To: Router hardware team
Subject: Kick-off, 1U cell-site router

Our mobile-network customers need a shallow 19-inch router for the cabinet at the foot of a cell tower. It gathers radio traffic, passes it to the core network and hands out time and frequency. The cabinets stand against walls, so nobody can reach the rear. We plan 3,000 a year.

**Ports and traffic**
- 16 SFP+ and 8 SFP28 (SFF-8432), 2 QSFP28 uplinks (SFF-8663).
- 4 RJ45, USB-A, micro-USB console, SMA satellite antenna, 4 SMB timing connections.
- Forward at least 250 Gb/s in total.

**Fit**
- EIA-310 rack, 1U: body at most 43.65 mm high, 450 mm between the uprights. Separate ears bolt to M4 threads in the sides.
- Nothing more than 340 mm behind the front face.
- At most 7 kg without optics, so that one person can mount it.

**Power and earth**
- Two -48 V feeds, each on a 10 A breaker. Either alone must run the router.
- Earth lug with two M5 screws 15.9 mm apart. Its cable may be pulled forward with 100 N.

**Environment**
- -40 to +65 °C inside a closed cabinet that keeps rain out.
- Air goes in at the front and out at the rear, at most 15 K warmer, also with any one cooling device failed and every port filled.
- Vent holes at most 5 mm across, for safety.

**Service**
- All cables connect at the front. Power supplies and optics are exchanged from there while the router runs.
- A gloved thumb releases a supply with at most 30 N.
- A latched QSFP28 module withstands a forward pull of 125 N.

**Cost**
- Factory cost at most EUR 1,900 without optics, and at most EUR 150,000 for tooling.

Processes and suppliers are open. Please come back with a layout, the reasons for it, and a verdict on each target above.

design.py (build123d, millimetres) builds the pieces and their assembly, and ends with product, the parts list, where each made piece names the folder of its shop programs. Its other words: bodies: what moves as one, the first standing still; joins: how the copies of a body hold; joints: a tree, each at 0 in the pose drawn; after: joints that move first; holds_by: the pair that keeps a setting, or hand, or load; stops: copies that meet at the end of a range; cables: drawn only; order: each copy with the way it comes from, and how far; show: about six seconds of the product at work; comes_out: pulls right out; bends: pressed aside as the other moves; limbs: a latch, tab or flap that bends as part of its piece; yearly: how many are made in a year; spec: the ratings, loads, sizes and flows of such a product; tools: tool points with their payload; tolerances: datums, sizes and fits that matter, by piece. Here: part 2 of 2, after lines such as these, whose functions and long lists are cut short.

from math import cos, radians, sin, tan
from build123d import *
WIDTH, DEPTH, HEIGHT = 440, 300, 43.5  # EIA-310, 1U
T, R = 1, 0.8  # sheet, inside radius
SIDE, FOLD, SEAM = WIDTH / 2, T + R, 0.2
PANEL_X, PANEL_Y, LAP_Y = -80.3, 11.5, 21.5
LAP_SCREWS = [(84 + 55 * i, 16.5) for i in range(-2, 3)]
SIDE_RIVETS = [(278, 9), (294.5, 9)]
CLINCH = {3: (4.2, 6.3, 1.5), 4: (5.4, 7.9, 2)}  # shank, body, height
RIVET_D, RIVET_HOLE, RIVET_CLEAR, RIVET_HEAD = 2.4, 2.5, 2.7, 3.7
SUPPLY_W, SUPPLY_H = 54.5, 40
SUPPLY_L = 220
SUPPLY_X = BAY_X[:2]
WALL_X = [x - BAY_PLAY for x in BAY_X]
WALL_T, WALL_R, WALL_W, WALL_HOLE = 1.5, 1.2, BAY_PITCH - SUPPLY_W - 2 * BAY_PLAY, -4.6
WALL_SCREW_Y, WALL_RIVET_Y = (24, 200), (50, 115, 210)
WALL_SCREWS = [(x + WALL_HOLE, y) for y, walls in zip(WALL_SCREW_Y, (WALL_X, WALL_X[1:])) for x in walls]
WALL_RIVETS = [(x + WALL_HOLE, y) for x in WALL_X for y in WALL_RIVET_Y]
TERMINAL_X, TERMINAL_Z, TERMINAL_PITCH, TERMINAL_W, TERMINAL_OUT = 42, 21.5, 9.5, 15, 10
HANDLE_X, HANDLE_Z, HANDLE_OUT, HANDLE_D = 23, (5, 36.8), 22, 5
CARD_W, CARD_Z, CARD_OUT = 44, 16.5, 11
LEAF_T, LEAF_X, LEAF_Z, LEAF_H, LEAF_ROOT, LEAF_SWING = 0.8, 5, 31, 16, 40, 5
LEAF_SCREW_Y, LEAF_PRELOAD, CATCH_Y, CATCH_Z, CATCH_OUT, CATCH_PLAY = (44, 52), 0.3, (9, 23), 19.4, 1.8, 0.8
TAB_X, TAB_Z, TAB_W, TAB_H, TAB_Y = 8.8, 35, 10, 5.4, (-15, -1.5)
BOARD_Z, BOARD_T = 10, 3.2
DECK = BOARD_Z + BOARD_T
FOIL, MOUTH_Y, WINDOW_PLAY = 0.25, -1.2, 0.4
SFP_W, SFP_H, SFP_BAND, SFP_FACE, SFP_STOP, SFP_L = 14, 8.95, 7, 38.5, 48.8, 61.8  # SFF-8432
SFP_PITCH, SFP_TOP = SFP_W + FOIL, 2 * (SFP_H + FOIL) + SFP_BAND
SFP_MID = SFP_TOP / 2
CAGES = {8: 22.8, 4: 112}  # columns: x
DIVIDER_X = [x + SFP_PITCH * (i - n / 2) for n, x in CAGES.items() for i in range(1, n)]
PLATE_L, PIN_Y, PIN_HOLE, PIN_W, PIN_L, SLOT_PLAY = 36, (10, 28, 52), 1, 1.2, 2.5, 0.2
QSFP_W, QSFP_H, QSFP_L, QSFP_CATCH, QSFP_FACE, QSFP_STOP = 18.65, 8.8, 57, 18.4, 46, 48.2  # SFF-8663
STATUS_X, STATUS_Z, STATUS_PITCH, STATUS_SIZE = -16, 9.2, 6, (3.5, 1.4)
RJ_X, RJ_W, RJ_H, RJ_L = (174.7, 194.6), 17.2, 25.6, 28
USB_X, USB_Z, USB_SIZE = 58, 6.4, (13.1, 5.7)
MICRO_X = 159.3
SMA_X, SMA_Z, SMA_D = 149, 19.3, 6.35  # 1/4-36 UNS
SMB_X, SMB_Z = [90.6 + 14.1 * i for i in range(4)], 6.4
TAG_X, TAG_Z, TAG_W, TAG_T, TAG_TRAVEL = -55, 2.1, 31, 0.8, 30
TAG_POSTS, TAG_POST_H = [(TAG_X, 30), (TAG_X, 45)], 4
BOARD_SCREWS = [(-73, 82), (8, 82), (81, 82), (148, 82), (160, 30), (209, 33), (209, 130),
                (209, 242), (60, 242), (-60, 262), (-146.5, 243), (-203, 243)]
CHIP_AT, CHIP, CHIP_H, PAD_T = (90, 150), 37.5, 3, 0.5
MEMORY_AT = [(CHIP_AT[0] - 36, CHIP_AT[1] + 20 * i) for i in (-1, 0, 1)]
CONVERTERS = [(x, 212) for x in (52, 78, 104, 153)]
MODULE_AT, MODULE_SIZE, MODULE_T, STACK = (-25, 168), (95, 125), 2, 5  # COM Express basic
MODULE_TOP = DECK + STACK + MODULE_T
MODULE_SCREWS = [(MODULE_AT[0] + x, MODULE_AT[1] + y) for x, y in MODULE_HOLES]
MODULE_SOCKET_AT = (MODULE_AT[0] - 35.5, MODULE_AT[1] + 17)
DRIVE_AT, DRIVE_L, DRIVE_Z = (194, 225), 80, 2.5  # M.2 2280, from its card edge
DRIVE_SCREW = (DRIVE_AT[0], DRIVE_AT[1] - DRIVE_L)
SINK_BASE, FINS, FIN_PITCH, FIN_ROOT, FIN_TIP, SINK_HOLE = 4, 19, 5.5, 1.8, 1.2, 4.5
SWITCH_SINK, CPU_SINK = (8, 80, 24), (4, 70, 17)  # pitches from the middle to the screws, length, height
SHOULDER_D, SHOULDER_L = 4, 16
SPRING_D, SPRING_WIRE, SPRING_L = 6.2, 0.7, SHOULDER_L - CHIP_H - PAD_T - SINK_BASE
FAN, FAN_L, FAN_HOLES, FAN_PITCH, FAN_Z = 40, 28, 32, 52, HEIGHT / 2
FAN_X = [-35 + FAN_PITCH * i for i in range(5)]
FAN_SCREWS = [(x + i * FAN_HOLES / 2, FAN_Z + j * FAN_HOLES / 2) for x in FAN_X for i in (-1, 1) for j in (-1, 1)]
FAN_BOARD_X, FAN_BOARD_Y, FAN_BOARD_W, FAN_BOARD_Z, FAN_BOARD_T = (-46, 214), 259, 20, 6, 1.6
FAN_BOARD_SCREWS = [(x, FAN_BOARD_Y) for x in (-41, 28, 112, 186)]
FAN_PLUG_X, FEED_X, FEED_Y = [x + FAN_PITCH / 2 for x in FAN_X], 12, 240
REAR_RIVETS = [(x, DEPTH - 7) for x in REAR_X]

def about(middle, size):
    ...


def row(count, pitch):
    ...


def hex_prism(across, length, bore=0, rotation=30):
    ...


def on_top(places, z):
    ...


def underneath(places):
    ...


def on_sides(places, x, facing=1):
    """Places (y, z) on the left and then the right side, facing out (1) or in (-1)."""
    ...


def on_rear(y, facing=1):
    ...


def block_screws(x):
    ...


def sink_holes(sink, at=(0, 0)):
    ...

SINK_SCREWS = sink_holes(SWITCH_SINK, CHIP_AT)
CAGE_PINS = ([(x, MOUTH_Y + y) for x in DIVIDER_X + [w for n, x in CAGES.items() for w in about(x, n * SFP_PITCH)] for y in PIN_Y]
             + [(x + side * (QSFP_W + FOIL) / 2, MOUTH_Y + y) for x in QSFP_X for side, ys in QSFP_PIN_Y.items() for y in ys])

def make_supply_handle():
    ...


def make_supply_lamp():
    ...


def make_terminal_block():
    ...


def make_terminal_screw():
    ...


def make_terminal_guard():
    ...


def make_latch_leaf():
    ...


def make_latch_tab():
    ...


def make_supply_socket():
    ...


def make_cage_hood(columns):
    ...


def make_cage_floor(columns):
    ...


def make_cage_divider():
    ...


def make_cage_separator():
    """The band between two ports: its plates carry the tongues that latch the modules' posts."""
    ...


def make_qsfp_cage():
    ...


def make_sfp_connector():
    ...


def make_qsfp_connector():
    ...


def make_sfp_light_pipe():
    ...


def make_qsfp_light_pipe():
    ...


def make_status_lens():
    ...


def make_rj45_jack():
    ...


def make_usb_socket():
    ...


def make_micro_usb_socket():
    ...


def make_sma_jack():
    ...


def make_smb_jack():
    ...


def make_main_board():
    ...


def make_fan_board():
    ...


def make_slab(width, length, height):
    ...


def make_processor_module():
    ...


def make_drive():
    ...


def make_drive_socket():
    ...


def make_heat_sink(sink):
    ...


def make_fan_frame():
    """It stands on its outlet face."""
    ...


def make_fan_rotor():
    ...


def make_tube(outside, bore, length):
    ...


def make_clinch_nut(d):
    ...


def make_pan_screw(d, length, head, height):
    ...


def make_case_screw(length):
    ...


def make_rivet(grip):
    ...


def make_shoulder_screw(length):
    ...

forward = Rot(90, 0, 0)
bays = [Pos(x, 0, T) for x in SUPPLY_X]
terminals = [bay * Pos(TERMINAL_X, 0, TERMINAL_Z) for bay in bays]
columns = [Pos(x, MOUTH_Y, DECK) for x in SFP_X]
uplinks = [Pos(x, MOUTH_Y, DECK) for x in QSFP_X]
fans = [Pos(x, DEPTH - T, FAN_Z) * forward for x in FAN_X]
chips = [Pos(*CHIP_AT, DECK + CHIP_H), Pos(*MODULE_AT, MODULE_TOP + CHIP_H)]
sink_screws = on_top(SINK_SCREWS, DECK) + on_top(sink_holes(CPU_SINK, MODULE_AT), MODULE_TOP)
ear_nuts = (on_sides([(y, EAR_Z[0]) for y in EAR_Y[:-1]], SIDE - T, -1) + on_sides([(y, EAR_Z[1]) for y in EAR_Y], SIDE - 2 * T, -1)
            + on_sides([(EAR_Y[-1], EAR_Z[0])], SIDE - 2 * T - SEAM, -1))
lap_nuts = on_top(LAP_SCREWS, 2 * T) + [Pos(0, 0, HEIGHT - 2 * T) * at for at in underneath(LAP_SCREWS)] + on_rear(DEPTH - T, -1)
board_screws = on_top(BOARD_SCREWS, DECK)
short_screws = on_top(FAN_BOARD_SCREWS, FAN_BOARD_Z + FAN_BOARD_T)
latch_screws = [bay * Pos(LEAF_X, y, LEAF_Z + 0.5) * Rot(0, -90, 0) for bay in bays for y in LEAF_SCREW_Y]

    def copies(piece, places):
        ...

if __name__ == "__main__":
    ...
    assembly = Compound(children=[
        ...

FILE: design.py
        *copies(make_supply_handle(), [bay * Pos(HANDLE_X, 0, 0) for bay in bays]),  # Supply handle
        *copies(make_supply_lamp(), [bay * Pos(28.8, 0, 5.9) for bay in bays]),  # Supply lamp
        *copies(make_terminal_block(), terminals),  # Terminal block
        *copies(make_terminal_screw(), [at * Pos(0, -4.5, z) * forward for at in terminals for z in row(3, TERMINAL_PITCH)]),  # Terminal
        *copies(make_terminal_guard(), terminals),  # Terminal guard
        *copies(make_latch_leaf(), bays),  # Latch leaf

        *copies(make_latch_tab(), bays),  # Latch tab
        *copies(make_pan_screw(3, 4, 5.6, 2.4), latch_screws),  # Latch screw
        Pos(0, 0, BOARD_Z) * make_main_board(),  # Main board-1
        *copies(make_supply_socket(), [Pos(x + SUPPLY_W / 2, 0, DECK) for x in SUPPLY_X]),  # Supply socket
        Pos(CAGES[8], MOUTH_Y, DECK) * make_cage_hood(8),  # Wide cage hood-1
        Pos(CAGES[4], MOUTH_Y, DECK) * make_cage_hood(4),  # Narrow cage hood-1
        Pos(CAGES[8], MOUTH_Y, DECK) * make_cage_floor(8),  # Wide cage floor-1
        Pos(CAGES[4], MOUTH_Y, DECK) * make_cage_floor(4),  # Narrow cage floor-1
        *copies(make_cage_divider(), [Pos(x, MOUTH_Y, DECK) for x in DIVIDER_X]),  # Cage divider
        *copies(make_cage_separator(), [at * Pos(0, 0, SFP_MID) for at in columns]),  # Cage separator
        *copies(make_sfp_connector(), columns),  # SFP connector
        *copies(make_sfp_light_pipe(), columns),  # SFP light pipe
        *copies(make_qsfp_cage(), uplinks),  # QSFP cage
        *copies(make_qsfp_connector(), uplinks),  # QSFP connector
        *copies(make_qsfp_light_pipe(), uplinks),  # QSFP light pipe
        Pos(STATUS_X, 0, STATUS_Z) * make_status_lens(),  # Status lens-1
        *copies(make_rj45_jack(), [Pos(x, -0.6, DECK + RJ_H / 2) for x in RJ_X]),  # RJ45 jack
        Pos(USB_X, 0, USB_Z) * make_usb_socket(),  # USB socket-1
        Pos(MICRO_X, 0, DECK) * make_micro_usb_socket(),  # Console socket-1
        *copies(make_smb_jack(), [Pos(x, 0, SMB_Z) for x in SMB_X]),  # Timing jack
        Pos(SMA_X, 0, SMA_Z) * make_sma_jack(),  # Antenna jack-1
        Pos(SMA_X, 0, SMA_Z) * forward * make_tube(10.4, 6.5, 0.6),  # Antenna washer-1
        Pos(SMA_X, -0.6, SMA_Z) * forward * hex_prism(8, 1.8, SMA_D),  # Antenna nut-1
        Pos(*CHIP_AT, DECK) * make_slab(CHIP, CHIP, CHIP_H),  # Switch chip-1
        *copies(make_slab(8, 13, 1.2), on_top(MEMORY_AT, DECK)),  # Packet memory
        *copies(make_slab(15, 15, 5), on_top(CONVERTERS, DECK)),  # Converter
        Pos(*MODULE_SOCKET_AT, DECK) * make_slab(16, 62, STACK),  # Module socket-1
        Pos(*MODULE_AT, DECK + STACK) * make_processor_module(),  # Processor module-1
        *copies(hex_prism(5, STACK, 2.7), on_top(MODULE_SCREWS, DECK)),  # Module spacer
        *copies(make_pan_screw(2.5, 14, 5, 2.1), on_top(MODULE_SCREWS, MODULE_TOP)),  # Module screw
        Pos(*DRIVE_AT, DECK) * make_drive_socket(),  # Drive socket-1
        Pos(*DRIVE_AT, DECK + DRIVE_Z) * make_drive(),  # Drive-1
        Pos(*DRIVE_SCREW, DECK) * make_tube(5, 2, DRIVE_Z),  # Drive post-1
        Pos(*DRIVE_SCREW, DECK + DRIVE_Z + 0.8) * make_pan_screw(2, 3, 5.5, 1.2),  # Drive screw-1
        *copies(make_slab(CHIP, CHIP, PAD_T), chips),  # Thermal pad
        chips[0] * Pos(0, 0, PAD_T) * make_heat_sink(SWITCH_SINK),  # Switch heat sink-1
        chips[1] * Pos(0, 0, PAD_T) * make_heat_sink(CPU_SINK),  # Processor heat sink-1
        *copies(make_tube(SPRING_D, SPRING_D - 2 * SPRING_WIRE, SPRING_L), [at * Pos(0, 0, SHOULDER_L - SPRING_L) for at in sink_screws]),  # Sink spring
        *copies(make_shoulder_screw(7), sink_screws[:4]),  # Sink screw
        *copies(make_shoulder_screw(4), sink_screws[4:]),  # Processor sink screw
        *copies(make_fan_frame(), fans),  # Fan
        *copies(make_fan_rotor(), fans),  # Fan rotor
        *copies(make_pan_screw(4.2, 9.5, 8, 3.5), [Pos(x, DEPTH, z) * Rot(-90, 0, 0) for x, z in FAN_SCREWS]),  # Fan screw
        Pos(0, 0, FAN_BOARD_Z) * make_fan_board(),  # Fan board-1
        *copies(make_tube(CLINCH[3][0], 3, BOARD_Z), on_top(BOARD_SCREWS + SINK_SCREWS, 0)),  # Board standoff
        *copies(make_tube(CLINCH[3][0], 2.5, BOARD_Z), on_top(MODULE_SCREWS, 0)),  # Module standoff
        *copies(make_tube(CLINCH[3][0], 3, FAN_BOARD_Z), on_top(FAN_BOARD_SCREWS, 0)),  # Short standoff
        *copies(make_tube(CLINCH[3][0], 3, TAG_POST_H), on_top(TAG_POSTS, 0)),  # Tag post
        *copies(make_pan_screw(3, 3, 5.6, 2.4), on_top(TAG_POSTS, TAG_POST_H)),  # Tag screw
        *copies(make_pan_screw(3, 8, 5.6, 2.4), board_screws),  # Board screw
        *copies(make_pan_screw(3, 6, 5.6, 2.4), short_screws),  # Short screw
        *copies(make_clinch_nut(3), lap_nuts),  # Lap nut
        *copies(make_clinch_nut(4), ear_nuts),  # Ear nut
        *copies(make_case_screw(6), block_screws(WALL_X[0])),  # Block screw
        *copies(make_case_screw(4), underneath(LAP_SCREWS) + on_top(LAP_SCREWS + WALL_SCREWS, HEIGHT) + on_rear(DEPTH + T)),  # Case screw
        *copies(make_rivet(T + WALL_T), underneath(WALL_RIVETS)),  # Wall rivet
        *copies(make_rivet(2 * T + SEAM), on_sides(SIDE_RIVETS, SIDE)),  # Carrier rivet
        *copies(make_rivet(2 * T), underneath(REAR_RIVETS)),  # Floor rivet
    ])


def named(piece, last, first=1):
    return [f"{piece}-{i}" for i in range(first, last + 1)]


def made(material, finish, *pieces, **words):
    return {piece: {"folder": piece.lower().replace(" ", "_"), "material": material, "finish": finish, **words} for piece in pieces}


def unit(name, finish, material, grams, **words):
    return {"bought": name, "finish": finish, "material": material, "grams": grams, **words}


def thread(male, d, pitch, start, end):
    return {"male": male, "d": d, "pitch": pitch, "from": start, "to": end}


def holes(places, size, position):
    return [{"at": at, "size": size, "position": position} for at in places]


def put(pieces, way=(0, 0, 1), travel=60):
    return {"put": [pieces] if isinstance(pieces, str) else pieces, "from": way, "travel": travel}


def cage_steps(name, first, last, divider):
    """Separators and dividers are stacked side by side; the hood snaps over them and the floor goes on from below."""
    steps = [{"put": [f"Cage separator-{first}"]}]
    for i in range(last - first):
        steps += [put(f"Cage divider-{divider + i}", RIGHT, 10), put(f"Cage separator-{first + i + 1}", RIGHT, 10)]
    steps += [put(named(piece, last, first), REAR, SFP_L) for piece in ("SFP connector", "SFP light pipe")]
    return {"group": f"{name} cage", "steps": steps + [put(f"{name} cage hood-1"), put(f"{name} cage floor-1", BELOW)]}


def supply_unit(i):
    return [f"{piece}-{i}" for piece in ("Supply", "Supply handle", "Supply lamp", "Terminal block", "Terminal guard")] + named("Terminal", 3 * i, 3 * i - 2)

FRONT, REAR, LEFT, RIGHT, BELOW = (0, -1, 0), (0, 1, 0), (-1, 0, 0), (1, 0, 0), (0, 0, -1)
SUPPLY = "plug-in DC power supply, -48 V in, 12 V 400 W out, with fuse, 54.5 x 40 x 220"
FAN_UNIT = "fan 40 x 28 12 V 11 W 28 CFM 800 Pa"
PAINT, BAYS, FANS, PULL = "#45474a paint", (1, 2), range(1, 6), SUPPLY_L + CARD_OUT + 4
ON_BOARD = [*named("Supply socket", 2), *named("QSFP connector", 2), *named("RJ45 jack", 2), "Console socket-1",
            "Antenna jack-1", "Switch chip-1", *named("Packet memory", 3), *named("Converter", 4), "Module socket-1", "Drive socket-1", "Drive post-1"]
CLINCH_FIT = [0, 0.1]  # their maker allows 4.3 at most
IN_FLOOR = named("Board standoff", 16) + named("Module standoff", 5) + named("Short standoff", 4) + named("Tag post", 2)
UNDER_BOARD = ["USB socket-1", *named("Timing jack", 4)]

product = {
    "name": "1U cell-site router",
    "yearly": 3000,
    "pieces": {
        **made("galvanised steel DX51D", PAINT, "Base pan", "Cover", "Front panel", "Fan carrier"),  # masked to bare zinc at laps, gaskets and earth pad
        **made("galvanised steel DX51D", "zinc steel", "Bay wall"),
        **made("stainless steel 304", "stainless steel", "Earth pad"),
        **made("free-cutting steel 11SMnPb30", "zinc steel", "Earth block"),
        **made("foam", "black foam", "Air dam", "Floor dam"),  # flame-retardant foam
        **made("PC V0", "black plastic", "Label tag", flexible=True),
        **made("PC V0", "black plastic", "Insulator", "Baffle"),
        **made("foam", "black foam", "Port gasket", "Bay gasket"),  # conductive foam
        **made("stainless spring steel 301", "stainless steel", "Latch leaf", flexible=True),
        **made("PC-ABS V0", "#3f8fe8 plastic", "Latch tab"),
        # the cages' kick-out springs and inner earthing fingers are left off
        **made("nickel silver", "nickel", "Wide cage hood", "Narrow cage hood", "Wide cage floor", "Narrow cage floor", "Cage divider", "Cage separator", "QSFP cage"),
        **made("PC", "clear", "SFP light pipe", "QSFP light pipe", "Status lens"),
        **made("FR4", "green", "Main board", "Fan board"),
        **made("aluminium 6063-T6", "black anodised aluminium", "Switch heat sink", "Processor heat sink"),
        **made("stainless steel 304", "stainless steel", "Sink spring"),
        # the supply's maker leaves a seat for the latch
        "Supply": unit(SUPPLY, "zinc steel", "steel", 700, inside="black plastic",
                       threads=[thread(False, 3, 0.5, (LEAF_X + LEAF_T, y, LEAF_Z + 0.5), (LEAF_X + 4.4, y, LEAF_Z + 0.5)) for y in LEAF_SCREW_Y]),
        "Supply handle": unit(SUPPLY, "black plastic", "steel", 10),
        "Supply lamp": unit(SUPPLY, "#35401c plastic", "PC", 0.1),
        "Terminal block": unit(SUPPLY, "black plastic", "PBT-GF30 V0", 6),
        "Terminal": unit(SUPPLY, "nickel", "brass", 1.5),
        "Terminal guard": unit(SUPPLY, "clear", "PC V0", 0.5),  # it unclips for wiring
        "Supply socket": unit("card-edge power socket, right angle, 40 A", "black plastic", "PBT-GF30 V0", 12),
        "SFP connector": unit("stacked SFP28 connector, 2 x 20 contacts", "black plastic", "PBT-GF30 V0", 6),
        "QSFP connector": unit("QSFP28 connector, 38 contacts", "black plastic", "PBT-GF30 V0", 2),
        "RJ45 jack": unit("shielded RJ45 jack, 2 x 1 stacked", "nickel", "brass", 14, inside="black plastic"),
        "USB socket": unit("USB-A socket, right angle", "nickel", "brass", 2, inside="black plastic"),
        "Console socket": unit("micro-USB B socket", "nickel", "brass", 0.3, inside="black plastic"),
        "Timing jack": unit("SMB jack 50 ohm, right angle", "gold", "brass", 3),
        "Antenna jack": unit("SMA bulkhead jack 50 ohm, right angle", "nickel", "brass", 8, threads=[thread(True, SMA_D, 0.706, (0, 0, 0), (0, -8.5, 0))]),
        "Antenna washer": unit("lock washer for SMA jack", "nickel", "phosphor bronze", 0.3),
        "Antenna nut": unit("panel nut 1/4-36 UNS", "nickel", "brass", 0.4, threads=[thread(False, SMA_D, 0.706, (0, 0, 0), (0, 0, 1.8))]),
        "Switch chip": unit("Ethernet switch chip 300 Gb/s, BGA, 45 W", "nickel", "copper", 18),
        "Packet memory": unit("DDR4 memory chip 8 Gbit, BGA", "black plastic", "bakelite", 0.25),
        "Converter": unit("point-of-load step-down module 12 V, 26 A out", "black plastic", "bakelite", 2.7),
        "Thermal pad": unit("thermal pad 0.5 mm, 6 W/mK, self-adhesive acrylic rubber", "grey rubber", "rubber", 1.5),
        "Module socket": unit("COM Express socket, 2 x 220 contacts, 5 high", "white plastic", "PBT-GF30 V0", 6),
        "Processor module": unit("COM Express basic processor module, 4 cores, 16 GB, 12 V 35 W", "green plastic", "FR4", 130,
                                 threads=[thread(False, 3, 0.5, (x, y, MODULE_T), (x, y, -3)) for x, y in sink_holes(CPU_SINK)]),
        "Drive socket": unit("M.2 socket, key M", "black plastic", "PBT-GF30 V0", 1),
        "Drive": unit("M.2 2280 solid-state drive 128 GB 3 W", "blue plastic", "FR4", 8),
        "Drive post": unit("solder-on nut M2 x 2.5", "tin", "brass", 0.3, threads=[thread(False, 2, 0.4, (0, 0, DRIVE_Z), (0, 0, 0))]),
        "Drive screw": unit("wafer-head screw M2x3 for M.2 cards, head 5.5, thread lock", "zinc steel", "steel", 0.3, threads=[thread(True, 2, 0.4, (0, 0, 0), (0, 0, -3))]),
        "Fan": unit(FAN_UNIT, "black plastic", "PBT-GF30 V0", 35),
        "Fan rotor": unit(FAN_UNIT, "black plastic", "PBT-GF30 V0", 15),
        "Module spacer": unit("hexagon spacer 2.7 x 5", "nickel", "brass", 0.8),
        **{piece: unit(f"shoulder screw 4 x 16, thread M3 {length} long, thread lock", "stainless steel", "stainless steel", 2.5,
                       threads=[thread(True, 3, 0.5, (0, 0, 0), (0, 0, -length))]) for piece, length in (("Sink screw", 7), ("Processor sink screw", 4))},
        **{piece: unit(f"countersunk screw M3x{length}, small head, thread lock", "blackened steel", "steel", 0.3,
                       threads=[thread(True, 3, 0.5, (0, 0, -0.8), (0, 0, -length))]) for piece, length in (("Case screw", 4), ("Block screw", 6))},
        "Wall rivet": unit("countersunk blind rivet 2.4 x 6", "zinc steel", "steel", 0.2),
        "Carrier rivet": unit("countersunk blind rivet 2.4 x 5", "blackened steel", "steel", 0.2),
        "Floor rivet": unit("countersunk blind rivet 2.4 x 4", "zinc steel", "steel", 0.2),
        **{piece: {"bought": name} for piece, name in {
            "Latch screw": "ISO7045 M3x4 thread lock", "Module screw": "ISO7045 M2.5x14 thread lock",
            "Board screw": "ISO7045 M3x8 thread lock", "Short screw": "ISO7045 M3x6 thread lock", "Tag screw": "ISO7045 M3x3 nylon patch",
            "Board standoff": "STANDOFF M3x10", "Module standoff": "STANDOFF M2.5x10", "Short standoff": "STANDOFF M3x6", "Tag post": "STANDOFF M3x4",
            "Lap nut": "CLINCH M3", "Ear nut": "CLINCH M4", "Fan screw": "TAPPING 4.2x9.5"}.items()},
    },
    "bodies": {
        "case": ["Base pan-1"],
        **{f"supply {i}": supply_unit(i) + [f"Latch leaf-{i}", f"Latch tab-{i}"] + named("Latch screw", 2 * i, 2 * i - 1) for i in BAYS},
        "tag": ["Label tag-1"],
        **{f"rotor {i}": [f"Fan rotor-{i}"] for i in FANS},
    },
    "joins": [
        # nuts and standoffs are clinched: the sheet flows into their undercut
        *[[copy, "Base pan-1", "press"] for copy in IN_FLOOR + named("Ear nut", 18)],
        *[[copy, "Fan carrier-1", "press"] for copy in named("Ear nut", 20, 19) + named("Lap nut", 16, 11)],
        *[[copy, "Front panel-1", "press"] for copy in named("Lap nut", 10)],
        *[[copy, "Main board-1", "solder"] for copy in ON_BOARD + UNDER_BOARD + named("SFP connector", 12)],  # by pins and balls
        *[[copy, "Main board-1", "press"] for copy in ["Wide cage hood-1", "Narrow cage hood-1"] + named("Cage divider", 10) + named("QSFP cage", 2)],
        *[[f"{name} cage hood-1", f"Cage separator-{i}", "snap"] for name, ends in (("Wide", (1, 8)), ("Narrow", (9, 12))) for i in ends],
        *[[f"QSFP light pipe-{i}", f"QSFP cage-{i}", "glue"] for i in (1, 2)],
        *[[f"Latch tab-{i}", f"Latch leaf-{i}", "overmould"] for i in BAYS],
        *[[f"Bay gasket-{i}", "Cover-1", "glue"] for i in BAYS],
        # blind rivets are set by pulling their mandrels
        *[[copy, f"Bay wall-{i // 3 + 1}", "stake"] for i, copy in enumerate(named("Wall rivet", 9))],
        *[[copy, "Fan carrier-1", "stake"] for copy in named("Carrier rivet", 4) + named("Floor rivet", 6)],
        *[[copy, "Base pan-1", "stake"] for copy in named("Wall rivet", 9) + named("Carrier rivet", 4) + named("Floor rivet", 6)],
        ["Thermal pad-1", "Switch chip-1", "glue"], ["Thermal pad-2", "Processor module-1", "glue"],
        ["Earth pad-1", "Base pan-1", "weld"], ["Insulator-1", "Base pan-1", "glue"], ["Baffle-1", "Bay wall-3", "glue"],
        ["Port gasket-1", "Front panel-1", "glue"], ["Status lens-1", "Front panel-1", "glue"],
        ["Air dam-1", "Cover-1", "glue"], ["Floor dam-1", "Insulator-1", "glue"],
    ],
    "joints": [
        *[{"name": f"supply {i}", "type": "slide", "on": "case", "moves": f"supply {i}", "at": [x + SUPPLY_W / 2, 0, T + SUPPLY_H / 2], "axis": FRONT,
           "range": [0, PULL], "comes_out": True, "after": {f"latch {i}": LEAF_SWING}, "holds_by": [f"Latch leaf-{i}", f"Bay wall-{i}"]} for i, x in zip(BAYS, SUPPLY_X)],
        {"name": "tag", "type": "slide", "on": "case", "moves": "tag", "at": [TAG_X, 0, TAG_Z], "axis": FRONT, "range": [0, TAG_TRAVEL],
         "holds_by": ["Label tag-1", "Tag post-1"]},
        *[{"name": f"fan {i}", "type": "hinge", "on": "case", "moves": f"rotor {i}", "at": [x, DEPTH - FAN_L / 2, FAN_Z], "axis": REAR} for i, x in zip(FANS, FAN_X)],
    ],
    "limbs": [{"name": f"latch {i}", "of": f"Latch leaf-{i}", "box": [[-3, TAB_Y[0], CATCH_Z - 1], [LEAF_X + 2, LEAF_ROOT, SUPPLY_H]],
               "at": [x + LEAF_X + LEAF_T, LEAF_ROOT, T + LEAF_Z], "axis": [0, 0, 1], "range": [0, LEAF_SWING], "with": [f"Latch tab-{i}"]} for i, x in zip(BAYS, SUPPLY_X)],
    "bends": [["Label tag-1", "Tag post-1"]],
    "stops": [
        *[{"joint": f"supply {i}", "at": 0, "between": [f"Supply-{i}", f"Supply socket-{i}"]} for i in BAYS],
        {"joint": "tag", "at": 0, "between": ["Label tag-1", "Tag post-1"]},
        {"joint": "tag", "at": TAG_TRAVEL, "between": ["Label tag-1", "Tag post-2"]},
    ],
    "cables": [  # fan leads and the fan board's feed; each ends in a plug on its header
        *[{"d": 1.2, "finish": f"{colour} plastic", "through": [["case", [x + FAN / 2, DEPTH - FAN_L + 2, 16 + 2 * i], RIGHT],
                                                                ["case", [plug + dx, FAN_BOARD_Y + 2, FAN_BOARD_Z + FAN_BOARD_T + 5], BELOW]]}
          for x, plug in zip(FAN_X, FAN_PLUG_X) for i, (colour, dx) in enumerate(zip(("black", "red", "yellow", "blue"), row(4, 2.54)))],
        *[{"d": 1.8, "finish": f"{colour} plastic", "through": [["case", [FEED_X + dx, FEED_Y + dy, DECK + 7], [0, 0, 1]],
                                                                ["case", [FEED_X + dx, FAN_BOARD_Y + dy, FAN_BOARD_Z + FAN_BOARD_T + 7], BELOW]]}
          for colour, dx, dy in (("red", -3, 1.5), ("black", -3, -1.5), ("white", 3, 1.5), ("green", 3, -1.5))],
    ],
    "order": [
        {"put": ["Base pan-1"]}, put("Earth pad-1", FRONT), put(IN_FLOOR, BELOW, 15),
        put(named("Ear nut", 4) + named("Ear nut", 13, 9), RIGHT, 5), put(named("Ear nut", 8, 5) + named("Ear nut", 18, 14), LEFT, 3),
        {"group": "earth", "steps": [{"put": ["Bay wall-1"]}, put("Earth block-1", LEFT), put(named("Block screw", 2), RIGHT)]},
        *[{"put": walls, "path": [[0, 3, 0], [0, 0, 50]]} for walls in (["@earth"], named("Bay wall", 3, 2))], put(named("Wall rivet", 9), BELOW),
        put("Insulator-1"), put("Floor dam-1"), put("Label tag-1"), put(named("Tag screw", 2)),
        cage_steps("Wide", 1, 8, 1), cage_steps("Narrow", 9, 12, 8),
        {"group": "board", "steps": [
            {"put": ["Main board-1"]}, put(ON_BOARD), put(UNDER_BOARD, BELOW),
            put("@Wide cage"), put("@Narrow cage"), put(named("QSFP cage", 2)), put(named("QSFP light pipe", 2))]},
        put("@board"), put(named("Board screw", len(BOARD_SCREWS))),
        put(named("Module spacer", 5)), put("Processor module-1"), put(named("Module screw", 5)),
        {"put": ["Drive-1"], "path": [[0, -5, 0], [0, 0, 40]]}, put("Drive screw-1"),
        put(named("Thermal pad", 2)), put(["Switch heat sink-1", "Processor heat sink-1"]), put(named("Sink spring", 8)),
        put(named("Sink screw", 4) + named("Processor sink screw", 4)),
        {"group": "panel", "steps": [
            {"put": ["Front panel-1"]}, put(named("Lap nut", 5), travel=5), put(named("Lap nut", 10, 6), BELOW, 5), put("Status lens-1", REAR), put("Port gasket-1", REAR)]},
        put("@panel", FRONT), put(named("Case screw", 5), BELOW), put("Antenna washer-1", FRONT), put("Antenna nut-1", FRONT),
        put("Fan board-1"), put(named("Short screw", 4)), put("Baffle-1", REAR, 120),
        {"group": "fans", "steps": [
            {"put": ["Fan carrier-1"]}, put("Ear nut-19", RIGHT, 10), put("Ear nut-20", LEFT, 10), put(named("Lap nut", 16, 11), FRONT, 15),
            *[put([f"Fan-{i}", f"Fan rotor-{i}"], FRONT) for i in FANS], put(named("Fan screw", 20), REAR)]},
        put("@fans", REAR), put(named("Carrier rivet", 2), LEFT), put(named("Carrier rivet", 4, 3), RIGHT), put(named("Floor rivet", 6), BELOW),
        {"group": "cover", "steps": [{"put": ["Cover-1"]}, put(named("Bay gasket", 2) + ["Air dam-1"], BELOW)]},
        put("@cover"), put(named("Case screw", 15, 6)), put(named("Case screw", 21, 16), REAR),
        *[step for i in BAYS for step in (
            {"group": f"latch {i}", "steps": [{"put": [f"Latch leaf-{i}"]}, put(f"Latch tab-{i}", FRONT)]},
            {"group": f"supply {i}", "steps": [
                {"put": supply_unit(i)}, {"put": [f"@latch {i}"], "path": [[0, 16.5, 0], [-30, 0, 0]]}, put(named("Latch screw", 2 * i, 2 * i - 1), LEFT)]},
            put(f"@supply {i}", FRONT, PULL))],
    ],
    "show": [
        {"light": True, "seconds": 0.5},
        {"move": {"latch 2": LEAF_SWING}, "seconds": 0.4},
        {"move": {"supply 2": 150, **{f"fan {i}": 1440 for i in FANS}}, "seconds": 1.7},
        {"move": {"supply 2": 0, **{f"fan {i}": 2880 for i in FANS}}, "seconds": 1.7},
        {"move": {"latch 2": 0}, "seconds": 0.3},
        {"move": {"tag": TAG_TRAVEL}, "seconds": 0.8},
        {"move": {"tag": 0}, "seconds": 0.7},
    ],
    "tolerances": {
        "Base pan": {"general": "ISO 2768-mK", "datums": [(0, DEPTH / 2, T), *[(*at, T / 2) for at in SINK_SCREWS[::3]]],
                     "features": holes([(*at, T / 2) for at in SINK_SCREWS], CLINCH_FIT, 0.22)
                     + holes([(*at, T / 2) for at in BOARD_SCREWS + MODULE_SCREWS + FAN_BOARD_SCREWS + TAG_POSTS], CLINCH_FIT, 0.35)},
        "Front panel": {"general": "ISO 2768-mK", "datums": [(0, LAP_Y - 2, T), (*LAP_SCREWS[0], 1.5 * T), (*LAP_SCREWS[-1], 1.5 * T)],
                        "features": holes([(*at, z) for at in LAP_SCREWS for z in (1.5 * T, HEIGHT - 1.5 * T)], CLINCH_FIT, 0.4)
                        + [{"at": (x, T / 2, DECK - WINDOW_PLAY), "place": 0.2} for x in CAGES.values()]},
        "Bay wall": {"general": "ISO 2768-mK", "datums": [(WALL_HOLE, 80, T), (0, 80, HEIGHT / 2), (WALL_HOLE, WALL_RIVET_Y[0] + RIVET_CLEAR / 2, T + WALL_T / 2)],
                     "features": [{"at": (-WALL_T / 2, CATCH_Y[0] - CATCH_PLAY, T + CATCH_Z), "place": 0.2}, {"at": (WALL_HOLE, 80, HEIGHT - T), "place": 0.25}]},
        "Latch leaf": {"datums": [(LEAF_X + LEAF_T, LEAF_ROOT + 8, LEAF_Z), *[(LEAF_X + LEAF_T / 2, y, LEAF_Z + 0.5) for y in LEAF_SCREW_Y]],
                       "features": [{"at": (-1, CATCH_Y[0], CATCH_Z), "place": 0.25}, {"at": (-CATCH_OUT, CATCH_Y[0] + 0.7, CATCH_Z), "place": 0.25}]},
        "Main board": {"datums": [(0, 120, 0), *[(*at, BOARD_T / 2) for at in SINK_SCREWS[::3]]],
                       "features": holes([(*at, BOARD_T / 2) for at in CAGE_PINS], [-0.05, 0.05], 0.15)},
        **{f"{name} cage hood": {"datums": [(0, 20, SFP_TOP - FOIL), (SFP_PITCH / 4, PLATE_L, SFP_TOP - FOIL / 2)],
                                 "features": [{"at": (x, 40, 5), "place": free} for x in about(0, n * SFP_PITCH - FOIL)]}
           for name, n, free in (("Wide", 8, 0.4), ("Narrow", 4, 0.25))},  # loose; in the board, their pins draw the walls to place
        "QSFP cage": {"datums": [(0, 12, QSFP_H + FOIL), (QSFP_W / 2, 40, 5)], "features": [{"at": (-QSFP_W / 2, 40, 5), "place": 0.15}]},
        **{f"{name} heat sink": {"general": "ISO 2768-mK", "datums": [(0, 0, 0), *[(*at, SINK_BASE / 2) for at in sink_holes(sink)[::3]]],
                                 "features": holes([(*at, SINK_BASE / 2) for at in sink_holes(sink)], "H12", 0.25)}
           for name, sink in (("Switch", SWITCH_SINK), ("Processor", CPU_SINK))},
    },
    "spec": {
        "loads": [{"on": "Earth block-1", "newtons": 100, "way": FRONT}, {"on": "QSFP cage-1", "newtons": 125, "way": FRONT}],
        "size": [WIDTH, None, HEIGHT], "grams": 6150, "volts": 48, "watts": 250, "celsius": [-40, 65], "ambient": 65,
        "mates": [["Wide cage hood-1", "SFP cage"], ["QSFP cage-1", "QSFP cage"], ["RJ45 jack-1", "RJ45 jack"],
                  ["Fan carrier-1", "fan 40 seat"], ["Drive-1", "M.2 card"], ["Earth block-1", "M5"], ["Ear nut-1", "M4"]],
        "swap": {"pull": FRONT, "grip": "Supply handle-2", "release": "latch 2", "tools": True},  # a screwdriver, for the feed's lugs only
        "air": {"in": FRONT, "watts": 250, "rise": 15},  # the processor limits the optics' power
    },
}
